**Hand-over after the customer visit: VTOL fixed-wing FPV drone**

The customer supplies flight hardware to small firms that build camera aircraft for mapping, inspection and pilot training, and add their own radio set-up and software. Those firms fly from fields without a runway, and multicopters come home too soon for them. They want an electric aircraft that rises and lands vertically, flies out and back on its wing, and shows the pilot the view from the nose.

What they need:

- Span 1.4 m, all-up mass 2 kg.
- Half an hour in the air per pack, two minutes of it in hover.
- Lift thrust of at least 1.5 times the weight.
- Whole and controllable up to 25 m/s, in 4 g pull-ups and 3 g landings with some sideways drift.
- Stands on mown grass with every propeller at least 20 mm clear, and may touch down 10° nose-up.
- Comes apart by hand, without tools. Each piece must lie on 750 × 550 mm of car boot.
- Up to 0.1 kg of camera and transmitter in the nose. The camera body is 19 mm wide with M2 threads in its sides; the transmitter has a 20 mm square hole pattern.
- Runs on packs they already stock: 22.2 V, 4,500 mAh, 138 × 44 × 48 mm, 650 g, with an XT60 plug, good for 1.1 kW without a break. A second type measures 130 × 75 × 45 mm.
- Dry weather, 0 to 35 °C, with hours standing in the sun.

They expect to take 100 a year. Spares will be ordered one at a time, and they will probably ask for changes of shape after the first season. Price matters a lot: this sits at the cheap end of its class.

We have our usual light workshop for machining, sheet, composites, foam cutting, wire work and printing, outside moulders and casters, and the model-aircraft, fastener and electronics trade to buy from.

# The design

## What hover, grass and gusts ask

Stations are distances behind the nose tip; x runs outboard from the centreline. My mass estimate is 2.3 kg, above the target, so I size for that: 22.6 N.

- Hover: 22.6 / 4 = 5.6 N per lift rotor.
- Landing at 3 g: 17 N per leg; with drift I take 20 N at 30° from vertical.
- Pull-up at 4 g: 90 N in all. I give each outer wing 20 N, acting 190 mm out along its spar.
- 25 m/s: 383 Pa of dynamic pressure.

## Rising vertically without spoiling the wing

| Choice | Alternative | Why it loses |
|---|---|---|
| Four fixed lift rotors and a pusher | Tilting front rotors | Saves the pusher's 134 g, but adds two pivots that each carry up to 24 N, and one jammed pivot loses the aircraft |
| Tailless swept wing with elevons | Tailplane | With a 200 mm chord and an arm of 2.5 chords, starting 250 mm behind the nose, the body is 750 mm long before half the tailplane is added |
| 203 mm lift propellers | 254 mm | The wing's edge lies about 117 mm from the rotor axes; a 127 mm blade would sweep over it |
| Printed shell | Moulded foam | Tools for every shell piece, at 100 a year with changes expected |

The lift rotors stand at x ±180, stations 36 and 484. Their middle, 260, lies close to the estimated balance point, 266. The body's outline curves round the discs with about 15 mm to spare. The pusher turns 19 mm behind the rear discs.

Four legs hold the chord plane 180 mm above the ground. The pusher's radius is 152.5 mm, which leaves 27 mm.

## Carbon carries, the shell gives the shape

- **Wing spars, 8 × 6 mm tube.** 20 N × 190 mm = 3.8 N m; over a section modulus of 34 mm³ that is 110 MPa.
- **Front body spar, 14 × 12 mm.** Both motors of a boom at full thrust give 48 N × 180 mm = 8.6 N m, or 70 MPa if this spar takes it all. It lies 6 mm ahead of the thrust's middle, so it takes most. The front motor alone loads it more: 24 × 268 / 50 = 129 N, or 187 MPa without help from the shell.
- **Rear body spar, 10 × 6 mm.** A 3 g landing on the rear feet alone puts 34 N on each foot, and 34 × 230 / 50 = 156 N on each side of this spar. Over its modulus of 85 mm³ that is about 330 MPa without help from the shell; an 8 × 6 mm tube would see about 820 MPa. A rear lift motor at full thrust with the front one idle asks less: 24 × 230 / 50 = 110 N, or about 230 MPa.
- **Booms, 14 × 12 mm.** The weakest section is the slot for the motor leads, with a modulus of about 60 mm³. 24 N × 190 mm gives about 76 MPa.
- **Legs, 7 mm thick.** 10 N sideways × 140 mm over 118 mm³ gives 12 MPa, taken as solid.

The shell has 0.9 mm walls, with thicker ribs and frames at joints and hatches. Its segments are at most about 200 mm tall as printed, with their alignment rails, because our printers stop at 210.

## What turns, and what turns it

| Axis | Needs | Has |
|---|---|---|
| Lift rotor | 5.6 N, about 0.07 N m in hover | 24 N; motor rated 0.15 N m, peak 0.3 |
| Pusher | 4.5 N at a glide ratio as poor as 5 | 34 N standing; motor rated 0.4 N m |
| Elevon | 383 Pa on 282 × 43.5 mm is 4.7 N, at 17 mm: 0.08 N m | Servo 0.18 N m at stall × 20 / 13.5 = 0.27 N m; rated 0.08 N m at the hinge |

The five propeller motors drive directly and run on their own ball bearings. Each elevon turns on a fixed 6 mm carbon tube, with a lug at mid-length. Two keys in each lift-motor mount enter saw cuts in the boom's end, so the thrust axis cannot twist. The leg's tongue stands in the clamp's slit, and the same two screws hold both.

Ideal hover power is 190 W for the four discs; at 45% overall efficiency that makes 420 W, or 19 A.

## Off and on by hand

Each wing slides off along its spar. A 4 mm dowel, 88 mm behind the spar, stops it twisting, and a sprung clip stops it sliding. The hatches have a tongue at one end and a sprung bolt at the other. One spring design serves all four catches: about 0.46 N/mm, so 1.6 N at rest and under 4 N at full travel. The servo plug at each joint is pulled apart by hand.

## Pieces, materials and processes

| Pieces | Material | Process and what it asks |
|---|---|---|
| Nose, bodies, tail, hatches, wings, winglets, elevons | Foaming ASA, white | Filament printing, mostly upright; gabled openings and sloped webs save supports |
| Root plates, trays, mounts, legs, fins, clips, bolts, horns and the other fittings | PETG, white on the outside of the aircraft | Filament printing, most of them laid so that the main pull runs along the layers |
| Pushrods | Stainless steel 304 | 1.2 mm wire, bent |
| Latch springs | Stainless steel 304 | Coiled from 0.4 mm wire |
| Spars and booms | Carbon fibre | Bought tube, cut to length; the booms also get a slot for the leads and a saw cut across each end |
| Motors, propellers, servos, electronics, fasteners | – | Bought |

The shell needs a foaming grade, which I take at 0.8 g/cm³. In dense ASA I estimate 2.5 kg. PETG goes where parts are clamped or knocked.

## Leads and cooling

The lift motors' leads run inside the booms, rise through a slot at the boom mount and follow a channel into the rear bay. Every motor unplugs there. Air enters round the camera and through slits in the nose, and leaves by six slots beside the rear hatch and through the tail.

## Building and mending

1. The board tray enters the rear body through the bridge opening. Tail, front body, nose plate and battery tray are then glued on.
2. The body spars go through. The inner wings, with boom mounts in place, slide over them, and the root plates close the ends.
3. The booms, complete with motors and legs, are screwed up from below.
4. Pusher, electronics and nose follow, then wings, pack, hatches and propellers.

A boom comes off with four cap screws and two motor plugs. Glued segments do not come apart, so a broken body shell is a large repair.

## Check against the brief

| Target | Verdict |
|---|---|
| Span 1.4 m | Met: 1,394 mm |
| Mass 2 kg | Missed: about 2.3 kg estimated. The pack is given and the shell already foamed, so I ask the customer whether 2.3 kg will do |
| Half an hour | To be tested: 80% of the pack less two minutes of hover leaves 6.4 A, or 141 W, for 28 minutes of cruise |
| Thrust 1.5 × weight | Met by calculation: 1.8 × takes 19 × 1.8^1.5 = 46 A |
| 1.1 kW without a break | Met in hover and at 1.5 × the weight: 19 × 1.5^1.5 = 35 A, or 0.78 kW. Just missed in transition: the autopilot holds the sum of the drives to 49 A, which is 1.09 kW; hover takes 19 A of it and leaves the pusher 30 A. The regulators can add 5 × 4 + 9 × 2 = 38 W, so the limit must drop to 47 A |
| 25 m/s | Control torque met for short deflections, with no margin on the rated 0.08 N m; flutter to be tested, with an estimated 0.9° of elevon play |
| 4 g, 3 g | Wing spars met by calculation, at 110 MPa where pultruded carbon stands at least 600, and legs when all four touch down together, at 12 MPa where printed PETG stands about 40 along its layers; body spars, printed joints and a landing on the rear feet alone to be tested |
| 20 mm clear, 10° nose-up | Met standing: 27 mm. The pusher touches at about 14° on the rear feet and clears by 8 mm at 10°; how much of that a 3 g landing takes up, as spars and legs bend, must be worked out |
| By hand, 750 × 550 mm | Met with the lift blades parked fore and aft: body 680 × 484, wing 658 × 418. With the blades crosswise the body is 563 mm wide, too much |
| Payload 0.1 kg | Lift, camera screws and transmitter pattern met. Balance to be tested: the pack moves about 30 mm aft, which leaves 10 mm for its leads |
| Both packs | Room met: the wide one has 78 mm between the tray's ears. Its weight isn't given, so balance with it is to be tested |
| Dry weather, 0 to 35 °C, sun | Met for the shell in the sun by calculation: the outer prints are white, which adds about 0.3 × 1,000 W/m² / 20 W/m²K = 15 K to the air's 35 °C and makes 50 °C. The shell's ASA softens near 100 °C, PETG near 70 °C. Black would add 48 K and make 83 °C, and PLA softens near 55 to 60 °C. The PETG mounts also take heat from the motors and the black booms: their temperature is to be worked out, and if it nears 70 °C they must change to dense ASA. The weight and warping of the foaming ASA are to be tested. A cold pack also gives less time, to be tested |
| 100 a year, single spares, changes of shape | Spares and changes met: no printed piece needs a mould. Printer hours for 100 aircraft are still to be added up |
| Cheap | Not costed: bought parts and printing need a price before series |

Other weak spots, none of them settled:

- The standard pack already stands at its forward limit, so added tail weight cannot be balanced without ballast in the nose.
- There is no main fuse, because it would cut lift and control together. A short could then burn the pack, so I must work out how to guard the leads and ask the customer about flying without a fuse.
- The rear body spar's glued sleeves must spread up to 156 N a side into the shell, which needs a test.

Still open:

- Weight and warping of the ASA shell, and the other tests and sums named above: they hold up release.
- Mass: the model that follows has 2.3 kg, not 2, and series waits for the customer's answer.

design.py (build123d, millimetres) builds the pieces and their assembly, and ends with product, the parts list, where each made piece names the folder of its shop programs. Its other words: bodies: what moves as one, the first standing still; joins: how the copies of a body hold; joints: a tree, each at 0 in the pose drawn; after: joints that move first; holds_by: the pair that keeps a setting, or hand, or load; stops: copies that meet at the end of a range; loops: pins that close a linkage; springs: their two ends; cables: drawn only; order: each copy with the way it comes from, and how far; show: about six seconds of the product at work; comes_out: pulls right out; yearly: how many are made in a year; spec: the ratings, loads, sizes and flows of such a product; drives: what moves each axis; tools: tool points with their payload; balances: it walks, flies, swims or balances. Part 1 of 3:

FILE: design.py
"""Printed VTOL flying wing, 1.4 m span: four lift rotors on two booms, one pusher and two elevons.

x runs along the span and z up from the chord plane. s is the station behind the nose tip, so y = -s.
"""

import math
from bisect import bisect
from functools import cache

from build123d import *


# Hull lines: x, leading edge, trailing edge, half thickness, camber
LINES = [
    (0, -4, 607, 42, 7.5),
    (15, 0.5, 597, 41.5, 7.4),
    (30, 12, 562, 39.8, 7),
    (40, 27, 529, 36.8, 6.4),
    (50, 47, 494, 31.8, 5.5),
    (60, 69, 464, 27.4, 4.8),
    (70, 88, 441, 24, 4.3),
    (85, 107.5, 415, 20, 3.8),
    (100, 121.5, 398, 17.3, 3.5),
    (130, 143, 378, 14.2, 3.2),
    (160, 161, 369, 12.4, 3),
    (180, 173, 367, 11.6, 2.9),
    (200, 184.5, 368.5, 11.1, 2.8),
    (232.5, 203.5, 379.5, 10.5, 2.7),
]
TIP = (612, 426, 530.5, 6.2, 1.6)  # the outer wing runs straight from the last row to this one
REFLEX = 0.85  # the camber line crosses the chord here
TRAILING = 0.9  # thickness of the trailing edge, two beads
HEIGHT = 180  # chord plane above the floor: the pusher clears it by 27, and up to 14 deg nose-up on the rear feet

# Printed walls and fits
SKIN = 0.9
SEAT = 1.05  # depth of a hatch seat under the surface
FRAME = 3  # depth of ledges and ring ribs under the surface
FLOOR = 1  # bulkhead on the bed face of a segment, four layers
FIT = 0.3  # bores over their tubes, slots over their rails
GLUE = 0.1
SNUG = 0.2  # a push fit as printed; the elevons' seats are drilled to this size, so that they turn
LEAD_IN = 0.5  # chamfer at the mouth of a bore
GABLE = 0.7  # rise over run of a roof that prints without support
FAR = 800  # reaches past the whole aircraft

# Segments
NOSE_SEAM, NOSE_PLATE = 64, 3
BODY_FRONT = NOSE_SEAM + NOSE_PLATE
BRIDGE = 263  # middle of the bridge between the hatches
TAIL_SEAM, BODY_SIDE, WING_SEAM = 450, 122, 430  # glued seams, so that each segment fits a 220 x 220 x 210 printer on the diagonal
JOINT, ROOT_PLATE = LINES[-1][0], 1.5
RAIL_W, RAIL_H, RAIL_L, RAIL_Z = 3, 10, 3, 3  # alignment rails in the glued faces
KEY_X, KEY_Z = 50, 17
SEAM_RAILS, SEAM_RAIL_Z, SEAM_RAIL_H, SEAM_RAIL_ROOT, SEAM_LIP = (331, 400), 1.3, 5, 13, 6  # two rails clock the wing tip, and a lip widens its glue land
ROOT_PAD, ROOT_PAD_S = 3, (160, 335)  # the inner wing's rib is thicker round the three spars and the wire holes
RIB_VENT_D, RIB_VENTS = 4, (152, 222)  # they air the cells ahead of the front spar
RIB_PITCH, RIB_ANGLES, RIB_SETBACK = 60, (-35, 52), 7  # crossed ring ribs in the outer wings

# Hatches: the right half of each outline as (x, s)
FRONT_HATCH = [(0, 72), (12, 75.5), (23.5, 85), (33, 97.5), (41, 112.5), (51, 139), (59, 172), (63.5, 203), (64, 222), (62, 240), (55.5, 251), (42, 257), (30, 258)]
REAR_HATCH = [(0, 408), (6, 406), (14, 399.5), (25.5, 384), (36, 363), (45.5, 341), (52.5, 317), (54.5, 297), (52, 283), (44, 274), (32, 269.5), (18, 268)]
HATCH_GAP, LEDGE = 0.2, 3  # the gap lies on each side of the outline
TONGUE_W, TONGUE_T, TONGUE_GRIP, RIM_L = 8, 1.6, 3, 30
FRONT_BAY = [(68, BRIDGE), (68, 200), (59, 150), (45, 105), (38, BODY_FRONT)]  # bay walls
REAR_BAY = [(59, BRIDGE), (59, 315), (34, TAIL_SEAM)]
DOOR_W, DOOR_H, DOOR_Z = 88, 47, 7.5  # opening in the bridge bulkheads
VENTS, VENT_W, VENT_L = [(37.5, 372), (32, 383), (26.5, 393)], 2.5, 9

# Hatch latch, in a frame on the hatch's edge with Y toward the bridge
LATCH_PAD, BOLT_W, BOLT_H, BOLT_L, BOLT_TRAVEL, BOLT_NOTCH = 3.2, 8, 5.6, 21, 4.5, 1
KNOB_W, KNOB_L, KNOB_H, KNOB_AT = 4, 8, 2.5, 11
CASE_WALL, CASE_FROM = 1.6, 4.5
SPRING_D, SPRING_WIRE, SPRING_COILS, SPRING_FREE, SPRING_FITTED = 5, 0.4, 5, 12, 8.5

# Nose
EYE_W, EYE_H = 29, 26  # camera opening and cooling inlet
NOSE_ARCS, NOSE_SLIT_W = [(11, 8.5, 11), (6, 13.5, 15)], 2  # half width, station of the middle and of the ends
NOSE_SLIT = (31, 53.5, 13)  # x, station, length
NOSE_SCREW_X, NOSE_SCREW_S, NOSE_SCREW_Z, NOSE_SCREW_L, THUMB_D = 21.5, 60, 35, 16, 7
SCREW_FAIRING = [(19.5, 61, 3.2, 2.6), (12.5, 73, 2.5, -0.5)]  # it runs aft and inboard from each nose screw: x, station, radius, height over the surface
SPIGOT_W, SPIGOT_H, SPIGOT_Z, SPIGOT_L, SPIGOT_R = 64, 42, 3, 3, 5
PITOT_D, PITOT_Z, PITOT_TIP, PITOT_END = 3, 23.5, -22, 38
CAMERA, CAMERA_S, CAMERA_L, CAMERA_THREAD, LENS_D, LENS_L = 19, 17, 14, 3.5, 14, 11  # 19 mm micro camera
CRADLE_T, CRADLE_SCREW_X, CRADLE_SCREW_Z, CRADLE_BOSS = 2, 22, -5, 2.6
VTX, VTX_HOLES, VTX_S, VTX_POST = 26, 20, 45, 3  # 20 x 20 board pattern

# Tail and pusher
NACELLE = [(TAIL_SEAM, 15), (492, 18.5), (515, 21), (540, 22), (562, 21.5)]  # station, radius
TAIL_END = NACELLE[-1][0]
NOTCH = 20.5
CUP_D, CUP_FROM, CUP_WALL, CUP_FLAT, CUP_PLATE = 37, 519, 1.6, 17, 4
CUP_SCREWS = (526, 538.5, 551)
PUSHER_S, PUSHER_ANGLE = 568, 45

# Carbon, as (outside, bore)
TUBE_14, TUBE_10, TUBE_8, TUBE_6 = (14, 12), (10, 6), (8, 6), (6, 4)
FRONT_SPAR_S, FRONT_SPAR_Z, FRONT_SPAR_L = 254, 2.5, 420
REAR_SPAR_S, REAR_SPAR_Z, REAR_SPAR_L = 304, 0.8, 460
SPAR_S, SPAR_Z, SPAR_SWEEP, SPAR_IN, SPAR_OUT = 250, 2.2, 28.5, 218, 446  # wing spar: station at the joint, lengths inboard and outboard of it
DOWEL_S, DOWEL_Z, DOWEL_D, DOWEL_L = 338, 0.4, 4, 16
PLUG_S, PLUG_Z, PLUG_W, PLUG_H, PLUG_L = 322, 1, 8, 3, 14  # three-pin servo plug
PLUG_ROOM = 1.5  # the socket is fixed; the wing's plug hangs on its lead, is pushed home by hand, and stays this far clear of the wing
BLOCK_L, BLOCK_H, BLOCK_WALL = 7.5, 7.4, 5  # block on each root plate that takes the dowel

# Booms and lift rotors
BOOM_X, BOOM_Z, BOOM_L = 180, -20, 410
ROTOR_MID, ROTOR_PITCH = 260, 448
SLEEVE_D, SLEEVE_FROM, SLEEVE_TO = 18, 19, 60  # from the motor's axis
PAD_D, PAD_T, GUSSET_X, GUSSET_T, GUSSET_FROM = 33, 6, 5.5, 2.8, 12
EAR_X, EAR_DROP, EAR_DEEP, EAR_L, CLAMP_AT = 7.5, 14, 20, 34, (34, 52)
CLAMP_GAP = 0.6  # the ears close by this much, which grips the boom, and then bear on the leg's tongue
BOOM_KEY_W, BOOM_KEY_L, BOOM_KEY_X = 3, 12, 5.8  # two keys in the sleeve enter a saw cut across the boom's end
LEG_T, LEG_EDGE, LEG_TONGUE, LEG_FLARE = 7, 1, 30, 8  # the leg is edge-on to the flow and rakes out under its motor
LEG_ROOT, LEG_ANKLE = (22, 7), (10, 3)  # chord, and the length of its flat sides
FOOT_L, FOOT_H = 26, 5
SADDLE_W, SADDLE_FROM, SADDLE_TO = 24, 226, 332
CAP_L, CAP_W, CAP_T, CAP_GAP, CAP_SCREW_X = 12, 30, 5, 0.4, 11
POST_W, POST_WALL = 10, 2
WIRE_SLOT_S, WIRE_SLOT_L, WIRE_SLOT_W, LINER, LINER_Z = 281, 26, 6, 1.2, 4.2
DUCT_W, DUCT_Z, DUCT_KNEE = 20, (-2, 9), 15  # channel for the lift motors' leads, from that slot to the rear bay

# Wing clip, in a frame on the joint with X outboard
CLIP_S, CLIP_W, CLIP_T, CLIP_IN, CLIP_OUT = 284, 19, 2.5, 23.5, 9.5
CLIP_PIVOT, CLIP_PIN_D, CLIP_PIN_L, CLIP_OPEN = (-8, -4), 2, 24, 15
CLIP_DOTS_X, CLIP_DOT_PITCH, CLIP_DOT_D = -16, 5.7, 2
CLIP_SPRING_X, CLIP_WALL, CATCH_T, HOOK_DROP = -17.5, 2.1, 3, 4.6
CLIP_GAP, CLIP_END_GAP, CASE_TOP, CASE_FLOOR, SPRING_POCKET = 0.4, 1.5, -1.6, -9.4, 0.8
CLIP_NOSE, HOOK_L, CATCH_CHAMFER = 0.9, 1.2, 0.8  # the ramp runs from the nose down to the hook

# Elevon, in a frame on the hinge at the horn with X outboard and Y forward
ELEVON_IN, ELEVON_OUT, ELEVON_GAP = 346.5, TIP[0], 2
ELEVON_CHORD, ELEVON_R, COVE_R, COVE_LIP, ELEVON_THROW = 38.5, 5, 5.5, 3, 25
HORN_X, HINGE_Z = 395, 0.8
HINGE_SPAR_L, HINGE_SPAR_END = 350, 246
LUG_AT, LUG_R, LUG_TOP, LUG_BASE, LUG_GAP = 95, 8, 4.5, 10, 0.6
HORN_T, HORN_TAB, HORN_TAB_AT, HORN_R = 2, 7.5, 8.8, 20
PIN_PLAY = 0.05  # drilled holes in horn and servo arm; with the hinge's fit the elevon has 0.9 deg of play in all
SERVO_Y, ARM_R, ARM_SLOT, SERVO_SLACK = 38, 13.5, 22, [(-122, 50), (-98, 14), (-74, 52)]
ROD_D, ROD_X, ROD_BEND, ROD_STEP, ROD_HOOK, ROD_SPARE = 1.2, -4, 1.5, 5.4, 5, 7  # pushrod with a Z-bend
STOPPER_D, STOPPER_L, STOPPER_PIN = 6, 7, 2.6
COVER_X, COVER_Y, COVER_Z, COVER_T, COVER_SCREWS = (-47, 11), (12, 53.5), -6.2, 1.6, [(-42.5, 20), (-42.5, 44), (5.5, 22)]
SERVO_WINDOW = [(-38, 15), (-3, 15), (7, 45), (-3, 50.5), (-38, 50.5)]  # gabled, so that it prints without support

# Trays and electrics
TRAY_T = 1.6
PACK_W, PACK_L, PACK_H, PACK_S = 44, 138, 48, 69  # 6S 4500 mAh; the bay also takes 130 x 75 x 45 of 21700 cells
PACK_TRAY_W, PACK_TRAY_Z, PACK_TRAY_FROM, PACK_TRAY_TO, PACK_RAIL_X = 90, -19, 84, 218, 28
PACK_EAR_T = 6  # the wing spars end inside the tray's two ears, which keep the widest pack off them
STRAP_W, STRAP_T, STRAPS = 16, 1, (108, 184)
SHELF, SHELF_Z = [(67.5, 244), (42, 218), (42, 168), (61.7, 168), (67.5, 200)], 3
TAB_L, PACK_TABS, BOARD_TABS = 8, (130, 206), (300, 380)  # tabs on the floor rails locate the trays
BOARD_TRAY_W, BOARD_TRAY_Z, BOARD_TRAY_FROM, BOARD_TRAY_TO, BOARD_RAIL_X = 56, -15, 265, 391, 9
STACK_S, STACK_HOLES, STACK_BOSS, SPACER_L, PCB = 340, 30.5, 4.5, 8, 1.6  # 30.5 x 30.5 board pattern
FC_W, FC_L, QUAD_W, QUAD_L = 38, 54, 43, 44
ESC_W, ESC_L, ESC_H, ESC_S = 25, 52, 10, 298  # it stands on edge across the bay, with its back at that station
CAPACITOR_D, CAPACITOR_L, CAPACITOR_S = 10, 20, 379
XT60_W, XT60_H, XT60_L, XT60_S, XT60_Z = 16, 8, 16, 256, 15
XT60_PITCH, BRACE_L, PIN_PITCH, HOSE_Z = 7.2, 22, 2.54, 7.5
BULLET_D, BULLET_SLEEVE, BULLET_PIN, BULLET_SOCKET, BULLET_GRIP = 3.5, 5, 8, 14, 8  # three to a motor; each passes alone through boom, slot and channel
FENCE_T, LIFT_FENCE, PUSHER_FENCE = 2, (33, 333, -7.5), (-22, 371, 4)  # walls on the board tray that carry the motors' sockets: x, station, height of the socket
GPS_AT, RADIO_AT, AIRSPEED_AT = (-53, 194), (51, 206), (51, 182)

# Fasteners
M3_CLEAR, M2_CLEAR, INSERT_D, INSERT_L, INSERT_HOLE = 3.4, 2.4, 4, 5, 6
TAPPING_D, TAPPING_L, TAPPING_SHORT, TAPPING_PILOT = 2.2, 9.5, 6.5, 1.9
WASHER_D, WASHER_HOLE, WASHER_T = 9, 3.2, 0.8  # ISO 7093: a motor screw's 670 N press the plastic with 12 MPa

# Winglet and skid fin, level by level: z, x of the middle, leading edge, trailing edge, thickness
BLADE = [
    (-45, 623.5, 391, 402, 2),
    (-36, 624.3, 396, 427, 4.5),
    (-20, 625.6, 409.5, 474, 6.5),
    (-6, 626.5, 422, 528, 8),
    (2, 627, 429, 539, 8.5),
    (12, 629.7, 438, 540.3, 9),
    (25, 637, 448.5, 542.5, 9.5),
    (45, 654.3, 472, 548, 8.5),
    (70, 678.3, 504.5, 556, 6),
    (84, 691.8, 521.5, 560, 4),
    (88, 695.7, 531.5, 557.5, 2.6),
]
FIN_SEAM, FIN_TENON = -6, (627.4, 479, 11, 2.6)  # tenon: x, station, length, thickness
TENON_H, BLADE_HOLLOW = 9, (9, 76)
FAIRING_R, FAIRING_W = 19, 18  # the wing's upper surface sweeps up into the winglet

# Propeller blades: radius, width to the straight edge, width to the curved edge, thickness
LIFT_BLADE = [(3.5, 3, 3, 4.6), (16, 3, 5, 3.2), (30, 3, 11, 2.2), (42, 3, 13, 1.9), (56, 2.8, 12, 1.6), (72, 2.6, 9, 1.3), (88, 2.3, 5, 1), (101.5, 1.6, 0.6, 0.7)]
PUSHER_BLADE = [(5, 3, 3, 5), (18, 3, 4, 4), (34, 4, 7, 3), (55, 5, 13, 2.5), (80, 5, 14, 2), (108, 4, 11, 1.5), (134, 2.5, 7, 1.1), (152.5, 0.8, 2, 0.7)]
LIFT_PITCH, PUSHER_PITCH, LIFT_HUB, PUSHER_HUB, HUB_H = 102, 203, 11, 14, 7

# Outrunners as sold: bell, height to the propeller's seat, base, stator, stack, stud, seat, hole cross, thread depth, dome
LIFT_MOTOR = (34, 20.5, 29.2, 28, 7, 14, 13, 19, 3.5, 1.2)
PUSHER_MOTOR = (37.3, 30, 32.1, 31, 15, 14, 14, 19, 4, 4.5)
SHAFT_D = 5

# Micro servo as sold
SERVO_L, SERVO_W, SERVO_EARS, SERVO_EAR_T, SERVO_HOLES = 22.8, 12.2, 32.3, 2.5, 27.8
SERVO_UP, SERVO_DOWN, SERVO_AXIS, SERVO_COLLAR, SERVO_SPLINE, SERVO_SPLINE_H, ARM_T = 6.8, 15.9, 6.1, 4, 4.8, 3, 1.5

ADD, CUT, KEEP = Mode.ADD, Mode.SUBTRACT, Mode.INTERSECT
ON_BASE = (Align.CENTER, Align.CENTER, Align.MIN)
ALL = (-FAR, FAR)
SIDES = (1, -1)


# Lines of the airframe

def faired(rows, at):
    """The row at a place between the given rows, on a fair curve through them."""
    keys = [row[0] for row in rows]
    k = min(max(bisect(keys, at) - 1, 0), len(rows) - 2)

    def slope(i, c):
        a, b = max(i - 1, 0), min(i + 1, len(rows) - 1)
        if i in (a, b):
            return (rows[b][c] - rows[a][c]) / (keys[b] - keys[a])
        before, after = keys[i] - keys[a], keys[b] - keys[i]
        return ((rows[i][c] - rows[a][c]) / before * after + (rows[b][c] - rows[i][c]) / after * before) / (before + after)

    h = keys[k + 1] - keys[k]
    t = (at - keys[k]) / h
    return [(1 + 2 * t) * (1 - t) ** 2 * rows[k][c] + t * t * (3 - 2 * t) * rows[k + 1][c] + h * t * (1 - t) * ((1 - t) * slope(k, c) - t * slope(k + 1, c)) for c in range(1, len(rows[0]))]


def outer_row(x):
    return [a + (b - a) * (x - JOINT) / (TIP[0] - JOINT) for a, b in zip(LINES[-1], TIP)]


@cache
def row(x):
    """Leading edge, trailing edge, half thickness and camber at x."""
    if abs(x) >= JOINT:
        return outer_row(abs(x))[1:]
    return faired([(-LINES[1][0], *LINES[1][1:]), *LINES, outer_row(JOINT + 5)], abs(x))


def thickness_form(u):
    """Half thickness along the chord, 1 at its greatest."""
    return math.sqrt(u) * (1 - u) * math.sqrt(27) / 2


def surface(x, s, side=1):
    """Height of the upper (1) or lower (-1) surface."""
    lead, trail, half, camber = row(x)
    u = min(max((s - lead) / (trail - lead), 0), 1)
    return camber * u * (1 - u) * (REFLEX - u) / 0.115 + side * (half * thickness_form(u) + TRAILING / 2 * u)


def under(x, s, side, depth):
    """Height of the face that lies depth inside the surface, measured square to it."""
    downhill = Vector(surface(x - 0.1, s, side) - surface(x + 0.1, s, side), surface(x, s - 0.1, side) - surface(x, s + 0.1, side)) * side
    way = downhill.normalized() if downhill.length > 1e-9 else downhill
    leans = [math.radians(a) for a in range(0, 91, 6)]
    return side * min(side * surface(x + way.X * depth * math.sin(a), s + way.Y * depth * math.sin(a), side) - depth * math.cos(a) for a in leans)


def spread(count):
    """Fractions of the chord, close together at the nose."""
    return [(k / count) ** 2 for k in range(count + 1)]


def closed_section(points):
    """One curve from the trailing edge round the nose and back, closed by the blunt edge."""
    return Wire([Edge.make_spline(points, parameters=list(range(len(points)))), Edge.make_line(points[-1], points[0])])


def aerofoil(x, rise=0):
    """The outer section at x, its crest raised by rise."""
    lead, trail = row(x)[:2]
    stations = [lead + (trail - lead) * u for u in spread(16)]
    points = [(x, -s, surface(x, s, 1) + rise * thickness_form((s - lead) / (trail - lead))) for s in stations[::-1]] + [(x, -s, surface(x, s, -1)) for s in stations[1:]]
    return closed_section(points)


def hollow(x, depth):
    """The section of the room that lies depth under the surface; it ends where it is two beads wide."""
    lead, trail = row(x)[:2]
    ends = []
    for shut in (lead, trail):
        free = lead + (trail - lead) / 3
        for _ in range(16):
            s = (free + shut) / 2
            free, shut = (s, shut) if under(x, s, 1, depth) - under(x, s, -1, depth) > TRAILING else (free, s)
        ends.append(free)
    stations = [ends[0] + (ends[1] - ends[0]) * u for u in spread(16)]
    top, bottom = ([(x, -s, under(x, s, side, depth)) for s in stations] for side in SIDES)
    steps = list(range(len(stations)))
    return Wire([Edge.make_spline(top, parameters=steps), Edge.make_line(top[-1], bottom[-1]), Edge.make_spline(bottom[::-1], parameters=steps), Edge.make_line(bottom[0], top[0])])


def lofted(x0, x1, count, depth):
    places = [x0 + (x1 - x0) * k / count for k in range(count + 1)]
    return Solid.make_loft([hollow(x, depth) if depth else aerofoil(x) for x in places])


@cache
def hull(depth=0):
    """The centre body, or the room that lies depth under its surface."""
    return lofted(-BODY_SIDE - 4, BODY_SIDE + 4, 42, depth)


@cache
def blend(depth=0):
    """The right inner wing."""
    return lofted(BODY_SIDE - 4, JOINT + 2, 10, depth)


@cache
def wing(depth=0):
    """The right outer wing."""
    return lofted(JOINT, TIP[0] + 20, 3 if depth else 1, depth)


@cache
def blade(z0, z1, depth=0):
    """Winglet and fin between two heights, or the room inside them."""
    sections = []
    for k in range(15):
        z = z0 + (z1 - z0) * k / 14
        x, lead, trail, thick = faired(BLADE, z)
        lead, trail, half = lead + 4.5 * depth, trail - 20 * depth, thick / 2 - 1.6 * depth
        flank = [(half * thickness_form(u) + (TRAILING + depth) / 2 * u, lead + (trail - lead) * u) for u in spread(7)]
        points = [(x + w, -s, z) for w, s in flank[::-1]] + [(x - w, -s, z) for w, s in flank[1:]]
        sections.append(closed_section(points))
    return Solid.make_loft(sections)


# Places

def point(x, s, z=0):
    return Vector(x, -s, z)


def aft(s0, s1):
    """The range of y between two stations."""
    return -s1, -s0


def about(middle, size):
    return middle - size / 2, middle + size / 2


def square(pitch):
    return [(a * pitch / 2, b * pitch / 2) for a in SIDES for b in SIDES]


def plan(z=0):
    """Sketches in (x, s); they extrude downward."""
    return Plane((0, 0, z), x_dir=(1, 0, 0), z_dir=(0, 0, -1))


def across(s):
    """Sketches in (x, z); they extrude aft."""
    return Plane.XZ.offset(s)


def within(frame, plane):
    return Plane(frame * plane.location)


def fall(x, s):
    """Degrees by which the upper surface falls toward the tail."""
    return math.degrees(math.atan((surface(x, s - 1) - surface(x, s + 1)) / 2))


def on_crown(s, way, reach):
    """A frame on the crown with Y forward (1) or aft (-1), leaning as the surface does over reach behind it."""
    return Pos(point(0, s, surface(0, s))) * Rot(fall(0, s + way * reach / 2), 0, 0) * Rot(0, 0, 90 - 90 * way)


def latch_frame(outline):
    edge = outline[-1][1]
    return on_crown(edge, 1 if edge > BRIDGE else -1, BOLT_L)


def tongue_frame(outline):
    tip = outline[0][1]
    return on_crown(tip, 1 if tip < BRIDGE else -1, TONGUE_GRIP)


def clip_frame(side=1):
    return Pos(point(side * JOINT, CLIP_S, surface(JOINT, CLIP_S))) * Rot(fall(JOINT, CLIP_S), 0, 0) * Rot(0, 0, 90 - 90 * side)


def slide_frame(s, z, side=1):
    """A frame on the wing joint with X along the wing spar, outboard."""
    return Pos(point(side * JOINT, s, z)) * Rot(0, 0, 90 - side * (90 + SPAR_SWEEP))


HINGE_SWEEP = math.degrees(math.atan((TIP[2] - LINES[-1][2]) / (TIP[0] - JOINT)))


def hinge_frame(side=1):
    s = row(HORN_X)[1] - ELEVON_CHORD / math.cos(math.radians(HINGE_SWEEP))
    return Pos(point(side * HORN_X, s, HINGE_Z)) * Rot(0, 0, -side * HINGE_SWEEP)


HINGE, CLIP, SPAR = hinge_frame(), clip_frame(), slide_frame(SPAR_S, SPAR_Z)
ARM_TOP = SERVO_UP + SERVO_COLLAR + SERVO_SPLINE_H + 1.2
ARM_X = ROD_X - ROD_STEP / 2
SERVO_X = ARM_X + ARM_T / 2 - ARM_TOP
SERVO_LUGS = [SERVO_AXIS - SERVO_L / 2 + k * SERVO_HOLES / 2 for k in SIDES]
ROD_L = math.hypot(SERVO_Y, HORN_R - ARM_R)
CAP_STATIONS = (SADDLE_FROM + CAP_L / 2, SADDLE_TO - CAP_L / 2)
CUP_SEAT = CUP_FLAT + 3
PACK_EAR_X = (PACK_TRAY_W - PACK_EAR_T) / 2
LEG_AT = sum(CLAMP_AT) / 2
DUCT_S = about(WIRE_SLOT_S, DUCT_W)
QUAD_Z = BOARD_TRAY_Z + STACK_BOSS
FC_Z = QUAD_Z + PCB + SPACER_L
CRADLE_Z = -CAMERA / 2
LUG_Z = SPIGOT_Z + SPIGOT_H / 2
BOLT_Z = -LATCH_PAD - GLUE - BOLT_H / 2
SPRING_END = BOLT_NOTCH - BOLT_L - SPRING_FITTED


# Features that the pieces share; each works on the part that is being built

def block(x, y, z, mode=ADD, frame=Location()):
    """A box between the given ranges."""
    with Locations(frame * Pos(sum(x) / 2, sum(y) / 2, sum(z) / 2)):
        Box(abs(x[1] - x[0]), abs(y[1] - y[0]), abs(z[1] - z[0]), mode=mode)


def boss(a, b, d, mode=ADD, frame=Location()):
    """A cylinder from a to b."""
    way = Vector(b) - Vector(a)
    with Locations(frame * Plane(Vector(a), z_dir=way).location):
        Cylinder(d / 2, way.length, align=ON_BASE, mode=mode)


def bore(a, b, d, frame=Location()):
    boss(a, b, d, CUT, frame)


def lead_in(at, way, d, frame=Location(), size=LEAD_IN):
    """A chamfer at the mouth of a bore that runs from at along way."""
    with Locations(frame * Plane(Vector(at), z_dir=way).location):
        Cone(d / 2 + size, d / 2 - size, 2 * size, align=ON_BASE, mode=CUT)


def swept_lead_in(s, z, d, way):
    """The same for a bore that meets the wing joint at the spar's sweep, and runs on outboard (1) or inboard (-1)."""
    sweep, sections = math.radians(SPAR_SWEEP), []
    for depth in (-LEAD_IN, 2 * LEAD_IN):
        with BuildSketch(Plane.YZ.offset(JOINT + way * depth)) as section, Locations((-s - way * depth * math.tan(sweep), z)):
            Ellipse(d / 2 / math.cos(sweep) + LEAD_IN - depth, d / 2 + LEAD_IN - depth)
        sections.append(section.sketch.face())
    loft(sections, mode=CUT)


def insert_hole(mouth, end):
    bore(mouth, end, INSERT_D)
    lead_in(mouth, Vector(end) - Vector(mouth), INSERT_D, size=FIT)


def shape(corners, radius=0):
    """A sketch of a polygon, its corners rounded."""
    turn = sum(a[0] * b[1] - a[1] * b[0] for a, b in zip(corners, [*corners[1:], corners[0]]))
    with BuildSketch() as outline:
        Polygon(*(corners if turn > 0 else corners[::-1]), align=None)
        if radius:
            fillet(outline.vertices(), radius)
    return outline.sketch


def prism(sketch, plane, amount, mode=ADD, both=False):
    """Extrudes a sketch from a plane."""
    extrude(sketch.moved(plane.location), amount=amount, dir=plane.z_dir, both=both, mode=mode)


def flipped(corners, side):
    return [(side * a, b) for a, b in corners]


def mirrored(part):
    with BuildPart() as left:
        add(mirror(part, about=Plane.YZ, mode=Mode.PRIVATE))
    return left.part


def hatch_outline(points, grow):
    """The outline of a hatch, grown all round: a chain of arcs, closed by the straight edge at the bridge."""
    edge = Edge.make_spline([Vector(p) for p in points], tangents=[Vector(1, 0), Vector(-1, 0)], scale=False)
    outward = math.copysign(90, points[0][1] - points[-1][1])
    half = [tuple(edge @ (k / 21) + (edge % (k / 21)).rotate(Axis.Z, outward) * grow)[:2] for k in range(22)]
    arch = flipped(half[:0:-1], -1) + half
    with BuildSketch() as outline:
        with BuildLine():
            for k in range(0, len(arch) - 1, 2):
                ThreePointArc(arch[k:k + 3])
            Line(arch[-1], arch[0])
        make_face()
    return outline.sketch


def crown_layer(sketch, depth):
    """What lies over the sketch, from depth under the upper surface upward."""
    with BuildPart() as layer:
        prism(sketch, plan(60), 48)
        add(hull(depth), mode=CUT)
    return layer.part


def hatch_frame(outline, width):
    """Takes the frame round a hatch opening out of a room; it runs into the bridge."""
    with BuildSketch() as band:
        add(hatch_outline(outline, width))
        with Locations((0, BRIDGE)):
            Rectangle(2 * max(outline)[0], 40)
    add(crown_layer(band.sketch, FRAME), mode=CUT)


def bay_walls(line):
    """Takes the two walls of a bay out of a room; a rail grows out of each at its far end."""
    (x, end), way = line[-1], math.copysign(1, line[-1][1] - line[0][1])
    run = [(line[0][0], line[0][1] - way), *line[1:], (x, end + 2 * way)]
    for side in SIDES:
        prism(shape(flipped(run + [(a - SKIN, s) for a, s in run[::-1]], side)), plan(), 60, CUT, both=True)


def wall_rails(line):
    (x0, s0), (x, end) = line[-2:]
    way = math.copysign(1, end - s0)
    root = x + (x0 - x) * 4 * RAIL_W / abs(end - s0) - SKIN / 2
    a, b = about(x - SKIN / 2, RAIL_W)
    corners = [(root, end - 4 * way * RAIL_W), (b, end - way), (b, end + way * (RAIL_L - 0.5)), (b - 0.5, end + way * RAIL_L), (a + 0.5, end + way * RAIL_L), (a, end + way * (RAIL_L - 0.5)), (a, end - way)]
    for side in SIDES:
        prism(shape(flipped(corners, side)), plan(RAIL_Z), RAIL_H / 2, both=True)


def rail_slots(x, s, z):
    for side in SIDES:
        block(about(side * x, RAIL_W + FIT), aft(*about(s, 2 * RAIL_L + 1)), about(z, RAIL_H + FIT), CUT)


def floor_rails(x, s0, s1, top, tabs):
    """Takes the two rails that carry a tray out of a room; their tabs lean, so that they print."""
    for side in SIDES:
        block(about(side * x, 2 * SKIN), aft(s0, s1), (-60, top - TRAY_T), CUT)
        for s in tabs:
            a, b = about(-s, TAB_L)
            prism(shape([(a, top - TRAY_T), (b, top - TRAY_T), (b - TRAY_T, top - FIT), (a + TRAY_T, top - FIT)]), Plane.YZ.offset(side * x), SKIN, CUT, both=True)


def tab_slots(x, top, tabs):
    for side in SIDES:
        for s in tabs:
            block(about(side * x, 2 * SKIN + FIT), about(-s, TAB_L + FIT), (top - TRAY_T, top), CUT)


def hatch_seat(outline):
    """Cuts a hatch's opening and the seat round it."""
    add(crown_layer(hatch_outline(outline, HATCH_GAP), SEAT), mode=CUT)
    prism(hatch_outline(outline, -LEDGE), plan(60), 45, CUT)


def door(windows):
    with BuildSketch() as openings:
        with Locations((0, DOOR_Z)):
            RectangleRounded(DOOR_W, DOOR_H, 15)
        if windows:
            with GridLocations(BODY_SIDE + FRONT_BAY[0][0], 0, 2, 1), Locations((0, RAIL_Z)):
                SlotOverall(42, 22)
    prism(openings.sketch, across(BRIDGE), FLOOR + GLUE, CUT, both=True)
    rail_slots(KEY_X, BRIDGE, KEY_Z)


def sleeve(frame, d, x0, x1, thin=False):
    """Takes a spar's six-sided sleeve, and the web that ties it to both skins, out of a room; in a thin wing its flats join the skins."""
    with BuildSketch() as section:
        sides = RegularPolygon((d + FIT) / 2 + SKIN, 6, major_radius=False, rotation=0 if thin else 30)
        Rectangle(sides.radius if thin else SKIN, 60)
    prism(section.sketch, within(frame, Plane.YZ.offset(x0)), x1 - x0, CUT)


def spar_bore(side=1, play=FIT):
    bore((-SPAR_IN - 5, 0, 0), (SPAR_OUT + 1, 0, 0), TUBE_8[0] + play, slide_frame(SPAR_S, SPAR_Z, side))


def cross_bore(s, z, d):
    bore(point(-JOINT, s, z), point(JOINT, s, z), d)


def duct_section(front, grow=0):
    """The channel for the lift motors' leads as (y, z), from the station front to its gabled rear wall."""
    low, high, back = DUCT_Z[0] - grow, DUCT_Z[1] + grow, DUCT_S[1] + grow / 2
    return shape([(-front, low), (-front, high), (-back, high), (-back - (high - low) / 2, (low + high) / 2), (-back, low)])


def duct_bend():
    """The same channel as (x, z) in the inner wing, outside and inside: a 45 deg ramp over the boom's slot turns the leads inboard, under the upper skin."""
    (low, high), knee, ramp, past = DUCT_Z, BOOM_X - DUCT_KNEE, BOOM_X + WIRE_SLOT_W, DUCT_W
    back, floor = ramp + SKIN * math.sqrt(2), low - SKIN
    outside = [(BODY_SIDE, floor), (knee - SKIN / 2, floor), (knee + 2, floor - 2.5), (knee + 2, -past), (back + past, -past), (back - high + 1, high - 1), (back - high + 1, past), (BODY_SIDE, past)]
    inside = [(BODY_SIDE, low), (knee, low), (knee + past + low, -past), (ramp + past, -past), (ramp - past, past), (BODY_SIDE + past, past), (BODY_SIDE + ROOT_PAD, high), (BODY_SIDE, high)]
    return shape(outside), shape(inside)


def servo_way(x0, x1):
    """Holes for the servo lead in the walls between x0 and x1."""
    with BuildSketch() as hole:
        with Locations((-PLUG_S + 4, PLUG_Z)):
            SlotOverall(10, 6)
    prism(hole.sketch, Plane.YZ.offset(x0), x1 - x0, CUT)


# Centre body

def make_nose_cone():
    with BuildPart() as room:
        add(hull(SKIN))
        block(ALL, aft(-10, NOSE_SEAM - FLOOR), ALL, KEEP)
        block(about(0, PITOT_D + 3), aft(0, PITOT_END), (PITOT_Z - 3, 60), CUT)
    with BuildPart() as nose:
        add(hull())
        block(ALL, aft(-10, NOSE_SEAM), ALL, KEEP)
        add(room.part, mode=CUT)
        with BuildSketch(across(NOSE_SEAM - FLOOR - GLUE)):
            with Locations((0, SPIGOT_Z)):
                RectangleRounded(SPIGOT_W + FIT, SPIGOT_H + FIT, SPIGOT_R)
            with Locations((0, PITOT_Z)):
                Rectangle(10, PITOT_D + 1)
        extrude(amount=2 * FLOOR, mode=CUT)
        for s, wider, higher in ((-4, 3, 6), (10, -6, -3)):  # the inlet's lip is flared
            with BuildSketch(across(s)):
                Ellipse(EYE_W / 2 + wider, EYE_H / 2 + higher)
        loft(mode=CUT)
        for half, middle, ends in NOSE_ARCS:
            with BuildSketch(plan(surface(0, middle))):
                SlotArc(Edge.make_three_point_arc((-half, ends), (0, middle), (half, ends)), NOSE_SLIT_W + 0.5)
            extrude(amount=4, dir=(0, 0.6, 0.8), both=True, mode=CUT)
        with BuildSketch(plan(50)):
            with Locations(*[(side * NOSE_SLIT[0], NOSE_SLIT[1]) for side in SIDES]):
                SlotOverall(NOSE_SLIT[2], NOSE_SLIT_W, rotation=90)
        extrude(amount=35, mode=CUT)
        for side in SIDES:
            foot, head = (point(side * NOSE_SCREW_X, NOSE_SCREW_S, z) for z in (LUG_Z + FIT / 2, NOSE_SCREW_Z))
            boss(foot, head, THUMB_D + 0.4)
            bore(foot, head, M3_CLEAR)
        bore(point(0, PITOT_TIP, PITOT_Z), point(0, PITOT_END + 1, PITOT_Z), PITOT_D + 0.2)
    return nose.part


def screw_fairings():
    for side in SIDES:
        (front, large), (rear, small) = [(point(side * x, s, surface(x, s) + high - r), r) for x, s, r, high in SCREW_FAIRING]
        with Locations(Plane(front, z_dir=rear - front).location):
            Cone(large, small, (rear - front).length, align=ON_BASE)


def make_nose_plate():
    with BuildPart() as plate:
        add(hull())
        screw_fairings()
        block(ALL, aft(NOSE_SEAM, BODY_FRONT), ALL, KEEP)
        with BuildSketch(across(NOSE_SEAM)):
            with Locations((0, SPIGOT_Z)):
                RectangleRounded(SPIGOT_W, SPIGOT_H, SPIGOT_R)
                RectangleRounded(SPIGOT_W - 3, SPIGOT_H - 3, SPIGOT_R - 1.5, mode=CUT)
        extrude(amount=-SPIGOT_L)
        with BuildSketch(across(NOSE_SEAM)):
            with Locations((0, SPIGOT_Z)):
                RectangleRounded(32, SPIGOT_H - 5, 4)
            with Locations((0, SPIGOT_Z + 4.5)):
                RectangleRounded(SPIGOT_W - 4, 14, 3)
            with Locations((0, 1 - SPIGOT_H / 3)):
                RectangleRounded(SPIGOT_W - 8, 5, 2)
            with GridLocations(SPIGOT_W + 27, 0, 2, 1), Locations((0, SPIGOT_Z)):
                SlotOverall(18, 7, rotation=90)
        extrude(amount=NOSE_PLATE, mode=CUT)
        for side in SIDES:
            x = side * NOSE_SCREW_X
            block(about(x, 9), aft(NOSE_SCREW_S - 4.5, NOSE_SEAM), (LUG_Z - INSERT_HOLE - 1, LUG_Z))
            insert_hole(point(x, NOSE_SCREW_S, LUG_Z), point(x, NOSE_SCREW_S, LUG_Z - INSERT_HOLE - 1))
            face, back = (point(side * CRADLE_SCREW_X, s, CRADLE_SCREW_Z) for s in (NOSE_SEAM - CRADLE_BOSS, BODY_FRONT))
            boss(face, back, 2 * INSERT_D)
            insert_hole(face, back)
        rail_slots(FRONT_BAY[-1][0] - SKIN / 2, BODY_FRONT, RAIL_Z)
    return plate.part


def make_camera_cradle():
    back, cheek = NOSE_SEAM - CRADLE_BOSS, CAMERA / 2 + GLUE
    with BuildPart() as cradle:
        half = [(cheek + CRADLE_T, CAMERA_S + 1), (cheek + CRADLE_T, CAMERA_S + CAMERA_L - 2), (VTX / 2 + 1, CAMERA_S + CAMERA_L + 1), (VTX / 2 + 1, back)]
        prism(shape(half + flipped(half[::-1], -1)), plan(CRADLE_Z), CRADLE_T)
        for side in SIDES:
            block((side * cheek, side * (cheek + CRADLE_T)), aft(CAMERA_S + 1, CAMERA_S + CAMERA_L - 2), (CRADLE_Z, 4))
        block(about(0, 2 * CRADLE_SCREW_X + 9), aft(back - CRADLE_T - 1, back), (CRADLE_Z - CRADLE_T, CRADLE_SCREW_Z + 4))
        with Locations(point(0, VTX_S, CRADLE_Z)):
            with GridLocations(VTX_HOLES, VTX_HOLES, 2, 2):
                Cylinder(2.8, VTX_POST, align=ON_BASE)
                Hole(TAPPING_PILOT / 2)
            Hole(6)
        cross_bore(CAMERA_S + CAMERA_L / 2, 0, M2_CLEAR)
        for side in SIDES:
            bore(point(side * CRADLE_SCREW_X, VTX_S, CRADLE_SCREW_Z), point(side * CRADLE_SCREW_X, back, CRADLE_SCREW_Z), M3_CLEAR)
    return cradle.part


def make_front_body():
    with BuildPart() as room:
        add(hull(SKIN))
        block(about(0, 2 * (BODY_SIDE - SKIN)), aft(BODY_FRONT - 1, BRIDGE - FLOOR), ALL, KEEP)
        hatch_frame(FRONT_HATCH, 2 * LEDGE)
        bay_walls(FRONT_BAY)
        floor_rails(PACK_RAIL_X, PACK_TRAY_FROM, BRIDGE, PACK_TRAY_Z, PACK_TABS)
        floor_rails(PACK_EAR_X - 2, PACK_TRAY_FROM + 44, BRIDGE, PACK_TRAY_Z, ())  # under the ends of the wing spars
        block(about(0, SKIN), aft(PACK_TRAY_FROM, BRIDGE), (-60, PACK_TRAY_Z - TRAY_T - 3 * STRAP_T), CUT)  # keel, where a hand carries the aircraft
        for side in SIDES:
            prism(shape(flipped(SHELF, side)), plan(SHELF_Z), TRAY_T, CUT)
    with BuildPart() as body:
        add(hull())
        screw_fairings()
        block(about(0, 2 * BODY_SIDE), aft(BODY_FRONT, BRIDGE), ALL, KEEP)
        add(room.part, mode=CUT)
        hatch_seat(FRONT_HATCH)
        wall_rails(FRONT_BAY)
        door(windows=True)
        cross_bore(FRONT_SPAR_S, FRONT_SPAR_Z, TUBE_14[0] + FIT)
        for side in SIDES:
            spar_bore(side, 2.5)  # the wing spars pass clear; they bear in the inner wings
    return body.part


def make_rear_body():
    with BuildPart() as room:
        add(hull(SKIN))
        block(about(0, 2 * (BODY_SIDE - SKIN)), aft(BRIDGE + FLOOR, TAIL_SEAM + 1), ALL, KEEP)
        hatch_frame(REAR_HATCH, 2 * LEDGE + 4)  # it takes in the vents
        bay_walls(REAR_BAY)
        floor_rails(BOARD_RAIL_X, BRIDGE, BOARD_TRAY_TO, BOARD_TRAY_Z, BOARD_TABS)
        for side in SIDES:  # the channels stand on the bridge bulkhead
            prism(duct_section(BRIDGE, SKIN), Plane.YZ.offset(side * (REAR_BAY[0][0] - SKIN / 2)), side * BODY_SIDE, CUT)
    with BuildPart() as body:
        add(hull())
        block(about(0, 2 * BODY_SIDE), aft(BRIDGE, TAIL_SEAM), ALL, KEEP)
        add(room.part, mode=CUT)
        hatch_seat(REAR_HATCH)
        wall_rails(REAR_BAY)
        door(windows=False)
        cross_bore(REAR_SPAR_S, REAR_SPAR_Z, TUBE_10[0] + FIT)
        for side in SIDES:
            prism(duct_section(BRIDGE + FLOOR), Plane.YZ.offset(side * (REAR_BAY[0][0] - SKIN)), side * (BODY_SIDE - REAR_BAY[0][0]), CUT)
        prism(duct_section(DUCT_S[0]), Plane.YZ, JOINT, CUT, both=True)
        servo_way(-JOINT, JOINT)
        with BuildSketch(plan(60)):
            with Locations(*VENTS, *flipped(VENTS, -1)):
                SlotOverall(VENT_L, VENT_W, rotation=90)
        extrude(amount=48, mode=CUT)
    return body.part


def nacelle(stations):
    """A body of revolution about the thrust line through (station, radius)."""
    with BuildPart() as round_body:
        with BuildSketch(plan()):
            with BuildLine():
                flank = Spline(*[(r, s) for s, r in stations])
                Polyline(flank @ 1, (0, stations[-1][0]), (0, stations[0][0]), flank @ 0)
            make_face()
        revolve(axis=Axis.Y)
    return round_body.part


def make_tail():
    seat = (CUP_D + FIT) / 2
    with BuildPart() as room:
        add(hull(SKIN))
        block(ALL, aft(TAIL_SEAM + FLOOR, TAIL_END - 2), ALL, KEEP)
        add(nacelle(NACELLE), mode=CUT)
    with BuildPart() as duct:
        add(nacelle([(TAIL_SEAM - 1, NACELLE[0][1] - CUP_WALL), (NACELLE[1][0], NACELLE[1][1] - CUP_WALL), (CUP_FROM - 6, seat)]))
        boss(point(0, CUP_FROM - 6), point(0, TAIL_END + 1), 2 * seat)
        prism(shape([(-CUP_FROM + 12, seat + 1), (-CUP_FROM + 1, CUP_FLAT + GLUE), (-FAR, CUP_FLAT + GLUE), (-FAR, seat + 1)]), Plane.YZ, seat, CUT, both=True)
    with BuildPart() as tail:
        add(hull())
        block(ALL, aft(TAIL_SEAM, FAR), ALL, KEEP)
        block(about(0, 2 * NOTCH), aft(TAIL_END, FAR), ALL, CUT)
        add(nacelle(NACELLE))
        add(room.part, mode=CUT)
        add(duct.part, mode=CUT)
        rail_slots(REAR_BAY[-1][0] - SKIN / 2, TAIL_SEAM, RAIL_Z)
        with BuildSketch(across(TAIL_SEAM)):
            with GridLocations(REAR_BAY[-1][0] + NACELLE[0][1], 0, 2, 1):
                SlotOverall(24, 9, rotation=90)
        extrude(amount=FLOOR + GLUE, mode=CUT)
        for s in CUP_SCREWS:
            bore(point(0, s, 0), point(0, s, 30), M3_CLEAR)
            bore(point(0, s, CUP_SEAT), point(0, s, 30), 6.2)
    return tail.part


def make_pusher_mount():
    inside = PUSHER_S - CUP_PLATE
    with BuildPart() as cup:
        boss(point(0, CUP_FROM), point(0, PUSHER_S), CUP_D)
        chamfer(cup.edges().filter_by(GeomType.CIRCLE).sort_by(Axis.Y)[0], 1.5)
        chamfer(cup.edges().filter_by(GeomType.CIRCLE).sort_by(Axis.Y)[-1], 0.5)
        bore(point(0, CUP_FROM), point(0, inside), CUP_D - 2 * CUP_WALL)
        block(about(0, 2 * INSERT_D), aft(CUP_FROM, inside), (CUP_FLAT - INSERT_HOLE - 0.5, CUP_FLAT))
        block(about(0, 4 * INSERT_D), aft(CUP_FROM, inside), (CUP_FLAT - 2, CUP_FLAT - 0.5))
        block(ALL, aft(CUP_FROM, TAIL_END), (CUP_FLAT, FAR), CUT)
        with BuildSketch(across(inside)):
            Circle(4)
            with PolarLocations(PUSHER_MOTOR[7] / 2, 4, 45):
                Circle(M3_CLEAR / 2)
            with PolarLocations(13.2, 3, 180, 270):
                Circle(3.3)
        extrude(amount=CUP_PLATE, mode=CUT)
        for s in CUP_SCREWS:
            insert_hole(point(0, s, CUP_FLAT), point(0, s, 0))
    return cup.part


def make_alignment_key():
    with BuildPart() as key:
        Box(RAIL_H, 2 * RAIL_L, RAIL_W)
        chamfer(key.edges().filter_by(Axis.Z), 0.5)
    return key.part


# Hatches

def hatch(outline):
    latch, tongue = latch_frame(outline), tongue_frame(outline)
    case, end = BOLT_W / 2 + FIT + CASE_WALL, SPRING_END - CASE_WALL
    with BuildPart() as rim:
        prism(hatch_outline(outline, -LEDGE - 1), plan(60), 48)
        prism(hatch_outline(outline, -LEDGE - 1 - SKIN), plan(60), 48, CUT)
        block(ALL, about(-outline[-1][1], 2 * RIM_L), ALL, KEEP)
        spine = sorted((outline[0][1], outline[-1][1]))
        block(about(0, SKIN), aft(spine[0] + 2 * LEDGE + 1, spine[1] - 2 * LEDGE - 1), (12, 60))
        add(hull(FRAME), mode=CUT)
    with BuildPart() as lid:
        prism(hatch_outline(outline, -HATCH_GAP), plan(60), 48)
        add(hull(), mode=KEEP)
        add(hull(SKIN).cut(rim.part), mode=CUT)
        block(about(0, 2 * case + 3), (end, -CASE_FROM), (-LATCH_PAD, -SKIN / 2), frame=latch)
        for side in SIDES:
            block((side * (case + GLUE), side * (case + 1.5)), (end, -CASE_FROM), (-LATCH_PAD - 1, -LATCH_PAD), frame=latch)
        with BuildSketch(Plane(latch)):
            with Locations((0, -KNOB_AT - BOLT_TRAVEL / 2)):
                SlotOverall(KNOB_L + BOLT_TRAVEL, KNOB_W + 2 * FIT, rotation=90)
        extrude(amount=LATCH_PAD + 1, both=True, mode=CUT)
        top = -FRAME - 0.5
        root = -LEDGE - 2.5
        prism(shape([(root - 10, -0.6), (root, -0.6), (root, top), (TONGUE_GRIP - LEDGE - 0.5, top), (TONGUE_GRIP - LEDGE, top - 0.5), (TONGUE_GRIP - LEDGE, top - TONGUE_T), (root - 4, top - TONGUE_T)]), within(tongue, Plane.YZ), TONGUE_W / 2, both=True)
    return lid.part


def make_front_hatch():
    return hatch(FRONT_HATCH)


def make_rear_hatch():
    return hatch(REAR_HATCH)


def make_hatch_bolt():
    low, top = about(BOLT_Z, BOLT_H)
    with BuildPart() as bolt:
        prism(shape([(-BOLT_L, low), (-BOLT_H + 1, low), (0, top - 1), (0, top), (-BOLT_L, top)]), Plane.YZ, BOLT_W / 2, both=True)
        with BuildSketch(Plane.XY.offset(top)):
            with Locations((0, -KNOB_AT)):
                SlotOverall(KNOB_L, KNOB_W, rotation=90)
        extrude(amount=KNOB_H - top)
        fillet(bolt.edges().group_by(Axis.Z)[-1], 1.2)
        block(about(0, SPRING_D + 2 * FIT), (-BOLT_L, BOLT_NOTCH - BOLT_L), (low, top), CUT)  # spring seat
    return bolt.part


def make_latch_case():
    low, wide = BOLT_Z - BOLT_H / 2 - FIT, BOLT_W + 2 * FIT
    with BuildPart() as case:
        block(about(0, wide + 2 * CASE_WALL), (SPRING_END - CASE_WALL, -CASE_FROM), (low - CASE_WALL, -LATCH_PAD))
        chamfer(case.edges().filter_by(Axis.Y).group_by(Axis.Z)[0], 0.8)
        block(about(0, wide), (-BOLT_L - BOLT_TRAVEL - 0.5, 0), (low, 0), CUT)
        block(about(0, SPRING_D + 2 * FIT), (SPRING_END, 0), (low, 0), CUT)  # spring seat
    return case.part


def make_latch_spring():
    with BuildPart() as spring:
        Cylinder(SPRING_D / 2, SPRING_FITTED, align=ON_BASE)
        Hole(SPRING_D / 2 - SPRING_WIRE)
    return spring.part

# Trays

def make_battery_tray():
    half = PACK_TRAY_W / 2
    with BuildPart() as tray:
        edge = [(PACK_RAIL_X + 3, PACK_TRAY_FROM), (PACK_RAIL_X + 4, PACK_TRAY_FROM + 30), (half, PACK_TRAY_FROM + 48), (half, PACK_TRAY_TO - 55), (PACK_RAIL_X + 4, PACK_TRAY_TO - 40), (PACK_RAIL_X + 4, PACK_TRAY_TO)]
        prism(shape(edge + flipped(edge[::-1], -1), 3), plan(PACK_TRAY_Z), TRAY_T)
        with BuildSketch(plan(PACK_TRAY_Z)):
            with Locations(*[(side * (PACK_W / 2 + STRAP_T / 2), s) for side in SIDES for s in STRAPS]):
                Rectangle(STRAP_T + 1.5, STRAP_W + 1)
            with Locations((0, sum(STRAPS) / 2)):
                RectangleRounded(PACK_W - 6, STRAPS[1] - STRAPS[0] - 2 * STRAP_W, 8)
        extrude(amount=TRAY_T, mode=CUT)
        tab_slots(PACK_RAIL_X, PACK_TRAY_Z, PACK_TABS)
        s = SPAR_S - (JOINT - PACK_EAR_X) * math.tan(math.radians(SPAR_SWEEP))
        for side in SIDES:
            ear = [(-s - 10, PACK_TRAY_Z), (-s + 10, PACK_TRAY_Z), (-s + 8, SPAR_Z + 3), (-s + 4, SPAR_Z + 7), (-s - 4, SPAR_Z + 7), (-s - 8, SPAR_Z + 3)]
            prism(shape(ear), Plane.YZ.offset(side * PACK_EAR_X), PACK_EAR_T / 2, both=True)  # backs up the end of the wing spar
            spar_bore(side, 0.8)
    return tray.part


def make_board_tray():
    seat = XT60_Z - XT60_H / 2
    with BuildPart() as tray:
        neck, half, wing_x = BOARD_RAIL_X + 4, BOARD_TRAY_W / 2, LIFT_FENCE[0] + 3
        edge = [(neck, BOARD_TRAY_FROM), (half, ESC_S - ESC_H - 2), (half, ESC_S + 10), (wing_x, LIFT_FENCE[1] - 10), (wing_x, LIFT_FENCE[1] + 10), (half, PUSHER_FENCE[1] - 12), (half, PUSHER_FENCE[1] + 9), (neck, BOARD_TRAY_TO)]
        prism(shape(edge + flipped(edge[::-1], -1), 3), plan(BOARD_TRAY_Z), TRAY_T)
        with Locations(point(0, STACK_S, BOARD_TRAY_Z)):
            with GridLocations(STACK_HOLES, STACK_HOLES, 2, 2):
                Cylinder(INSERT_D, STACK_BOSS, align=ON_BASE)
            Hole(12)
        for x, y in square(STACK_HOLES):
            insert_hole(point(x, STACK_S + y, QUAD_Z), point(x, STACK_S + y, BOARD_TRAY_Z - TRAY_T))
        for x, s, z in (LIFT_FENCE, (-LIFT_FENCE[0], *LIFT_FENCE[1:]), PUSHER_FENCE):
            block(about(x, FENCE_T), about(-s, BULLET_SOCKET), (BOARD_TRAY_Z, z + BULLET_SLEEVE))
        for side in SIDES:  # backs for the pusher's speed controller, under the rear spar
            block((side * neck, side * ESC_L / 2), aft(ESC_S, ESC_S + TRAY_T), (BOARD_TRAY_Z, REAR_SPAR_Z - TUBE_10[0] / 2))
        tab_slots(BOARD_RAIL_X, BOARD_TRAY_Z, BOARD_TABS)
        with BuildSketch(across(BOARD_TRAY_FROM)):
            wide = XT60_W / 2 + GLUE
            add(shape([(-wide - TRAY_T, BOARD_TRAY_Z), (wide + TRAY_T, BOARD_TRAY_Z), (wide + TRAY_T, XT60_Z + 3), (-wide - TRAY_T, XT60_Z + 3)]))
            add(shape([(-wide, BOARD_TRAY_Z), (wide, BOARD_TRAY_Z), (wide, seat - 2 - wide), (0, seat - 2), (-wide, seat - 2 - wide)]), mode=CUT)
            with Locations((0, XT60_Z)):
                Rectangle(2 * wide, XT60_H, mode=CUT)
        extrude(amount=XT60_S + XT60_L - BOARD_TRAY_FROM)
        for side in SIDES:  # braces take the pull on the plug
            brace = [(-BOARD_TRAY_FROM, BOARD_TRAY_Z), (-BOARD_TRAY_FROM - BRACE_L, BOARD_TRAY_Z), (-XT60_S - XT60_L, XT60_Z + 3), (-BOARD_TRAY_FROM, XT60_Z + 3)]
            prism(shape(brace), Plane.YZ.offset(side * wide), side * TRAY_T)
    return tray.part


# Inner wings, root plates and wing clips

def clip_outline(gap, end_gap):
    """The clip from above; its tip narrows at the spar's sweep, so that the wing slides off past it."""
    half, tip = CLIP_W / 2 + gap, CLIP_OUT + end_gap
    edge = [(-CLIP_IN - end_gap, half), (0, half), (tip, half - tip * math.tan(math.radians(SPAR_SWEEP)))]
    return shape(edge + [(x, -y) for x, y in edge[::-1]])


def clip_pocket(depth):
    prism(clip_outline(CLIP_GAP, CLIP_END_GAP), within(CLIP, Plane.XY.offset(-depth)), depth + 3, CUT)


def dowel_block(side, grow=0):
    """The block for the dowel on the outboard (1) or inboard (-1) root plate; the inboard one holds the servo's socket too."""
    lean = (BLOCK_L + ROOT_PLATE) * math.tan(math.radians(SPAR_SWEEP))
    s0, s1 = (DOWEL_S - BLOCK_WALL, DOWEL_S + BLOCK_WALL + lean) if side > 0 else (PLUG_S - PLUG_W / 2 - 2 - lean, DOWEL_S + BLOCK_WALL)
    block((JOINT + side * ROOT_PLATE / 2, JOINT + side * (ROOT_PLATE + BLOCK_L + grow)), aft(s0 - grow, s1 + grow), about(DOWEL_Z, BLOCK_H + 2 * grow), CUT if grow else ADD)


def plug_window(room):
    block((-PLUG_L - 1, PLUG_L / 2), about(0, PLUG_W + 2 * room), about(0, PLUG_H + 2 * room), CUT, slide_frame(PLUG_S, PLUG_Z))


def joint_holes(side, play):
    spar_bore()
    swept_lead_in(SPAR_S, SPAR_Z, TUBE_8[0] + FIT, side)
    bore((-DOWEL_L, 0, 0), (DOWEL_L, 0, 0), DOWEL_D + play, slide_frame(DOWEL_S, DOWEL_Z))
    swept_lead_in(DOWEL_S, DOWEL_Z, DOWEL_D + play, side)


@cache
def make_right_inner_wing():
    post, (outside, inside) = about(BOOM_X, POST_W + 2 * FIT), duct_bend()
    with BuildPart() as duct:
        prism(outside, across(WIRE_SLOT_S), DUCT_W / 2 + SKIN, both=True)
        prism(inside, across(WIRE_SLOT_S), DUCT_W / 2, CUT, both=True)
    with BuildPart() as room:
        add(blend(SKIN))
        block((BODY_SIDE + FLOOR, FAR), ALL, ALL, KEEP)
        block((BODY_SIDE, BODY_SIDE + ROOT_PAD), aft(*ROOT_PAD_S), ALL, CUT)
        sleeve(SPAR, TUBE_8[0], -SPAR_IN, 20)
        sleeve(Pos(point(0, FRONT_SPAR_S, FRONT_SPAR_Z)), TUBE_14[0], BODY_SIDE, post[0] - 1)
        sleeve(Pos(point(0, REAR_SPAR_S, REAR_SPAR_Z)), TUBE_10[0], BODY_SIDE, post[0] - 1, thin=True)
        add(duct.part, mode=CUT)
    with BuildPart() as panel:
        add(blend())
        block((BODY_SIDE, JOINT - ROOT_PLATE), ALL, ALL, KEEP)
        add(room.part, mode=CUT)
        spar_bore()
        bore(point(0, FRONT_SPAR_S, FRONT_SPAR_Z), point(FRONT_SPAR_L / 2 + 1, FRONT_SPAR_S, FRONT_SPAR_Z), TUBE_14[0] + FIT)
        cross_bore(REAR_SPAR_S, REAR_SPAR_Z, TUBE_10[0] + FIT)
        block((BODY_SIDE, BODY_SIDE + ROOT_PAD), aft(*DUCT_S), DUCT_Z, CUT)
        servo_way(BODY_SIDE, BODY_SIDE + ROOT_PAD + GLUE)
        for s, length, top in ((FRONT_SPAR_S, TUBE_14[0], 0), (REAR_SPAR_S, TUBE_10[0], 0), (WIRE_SLOT_S, WIRE_SLOT_L / 2, DUCT_Z[0] - 4)):
            s0, s1 = about(s, length + 2 * POST_WALL + 3 * FIT)
            prism(shape([(post[0], s0), (post[1], s0), (post[1] + GABLE * (s - s0), s), (post[1], s1), (post[0], s1)]), plan(top), -BOOM_Z, CUT)
        with BuildSketch(Plane.YZ.offset(BODY_SIDE)):
            with Locations(*[(-s, RAIL_Z) for s in RIB_VENTS]):
                Circle(RIB_VENT_D / 2)
        extrude(amount=ROOT_PAD + GLUE, mode=CUT)
        clip_pocket(CLIP_T)
    return panel.part


def make_left_inner_wing():
    return mirrored(make_right_inner_wing())
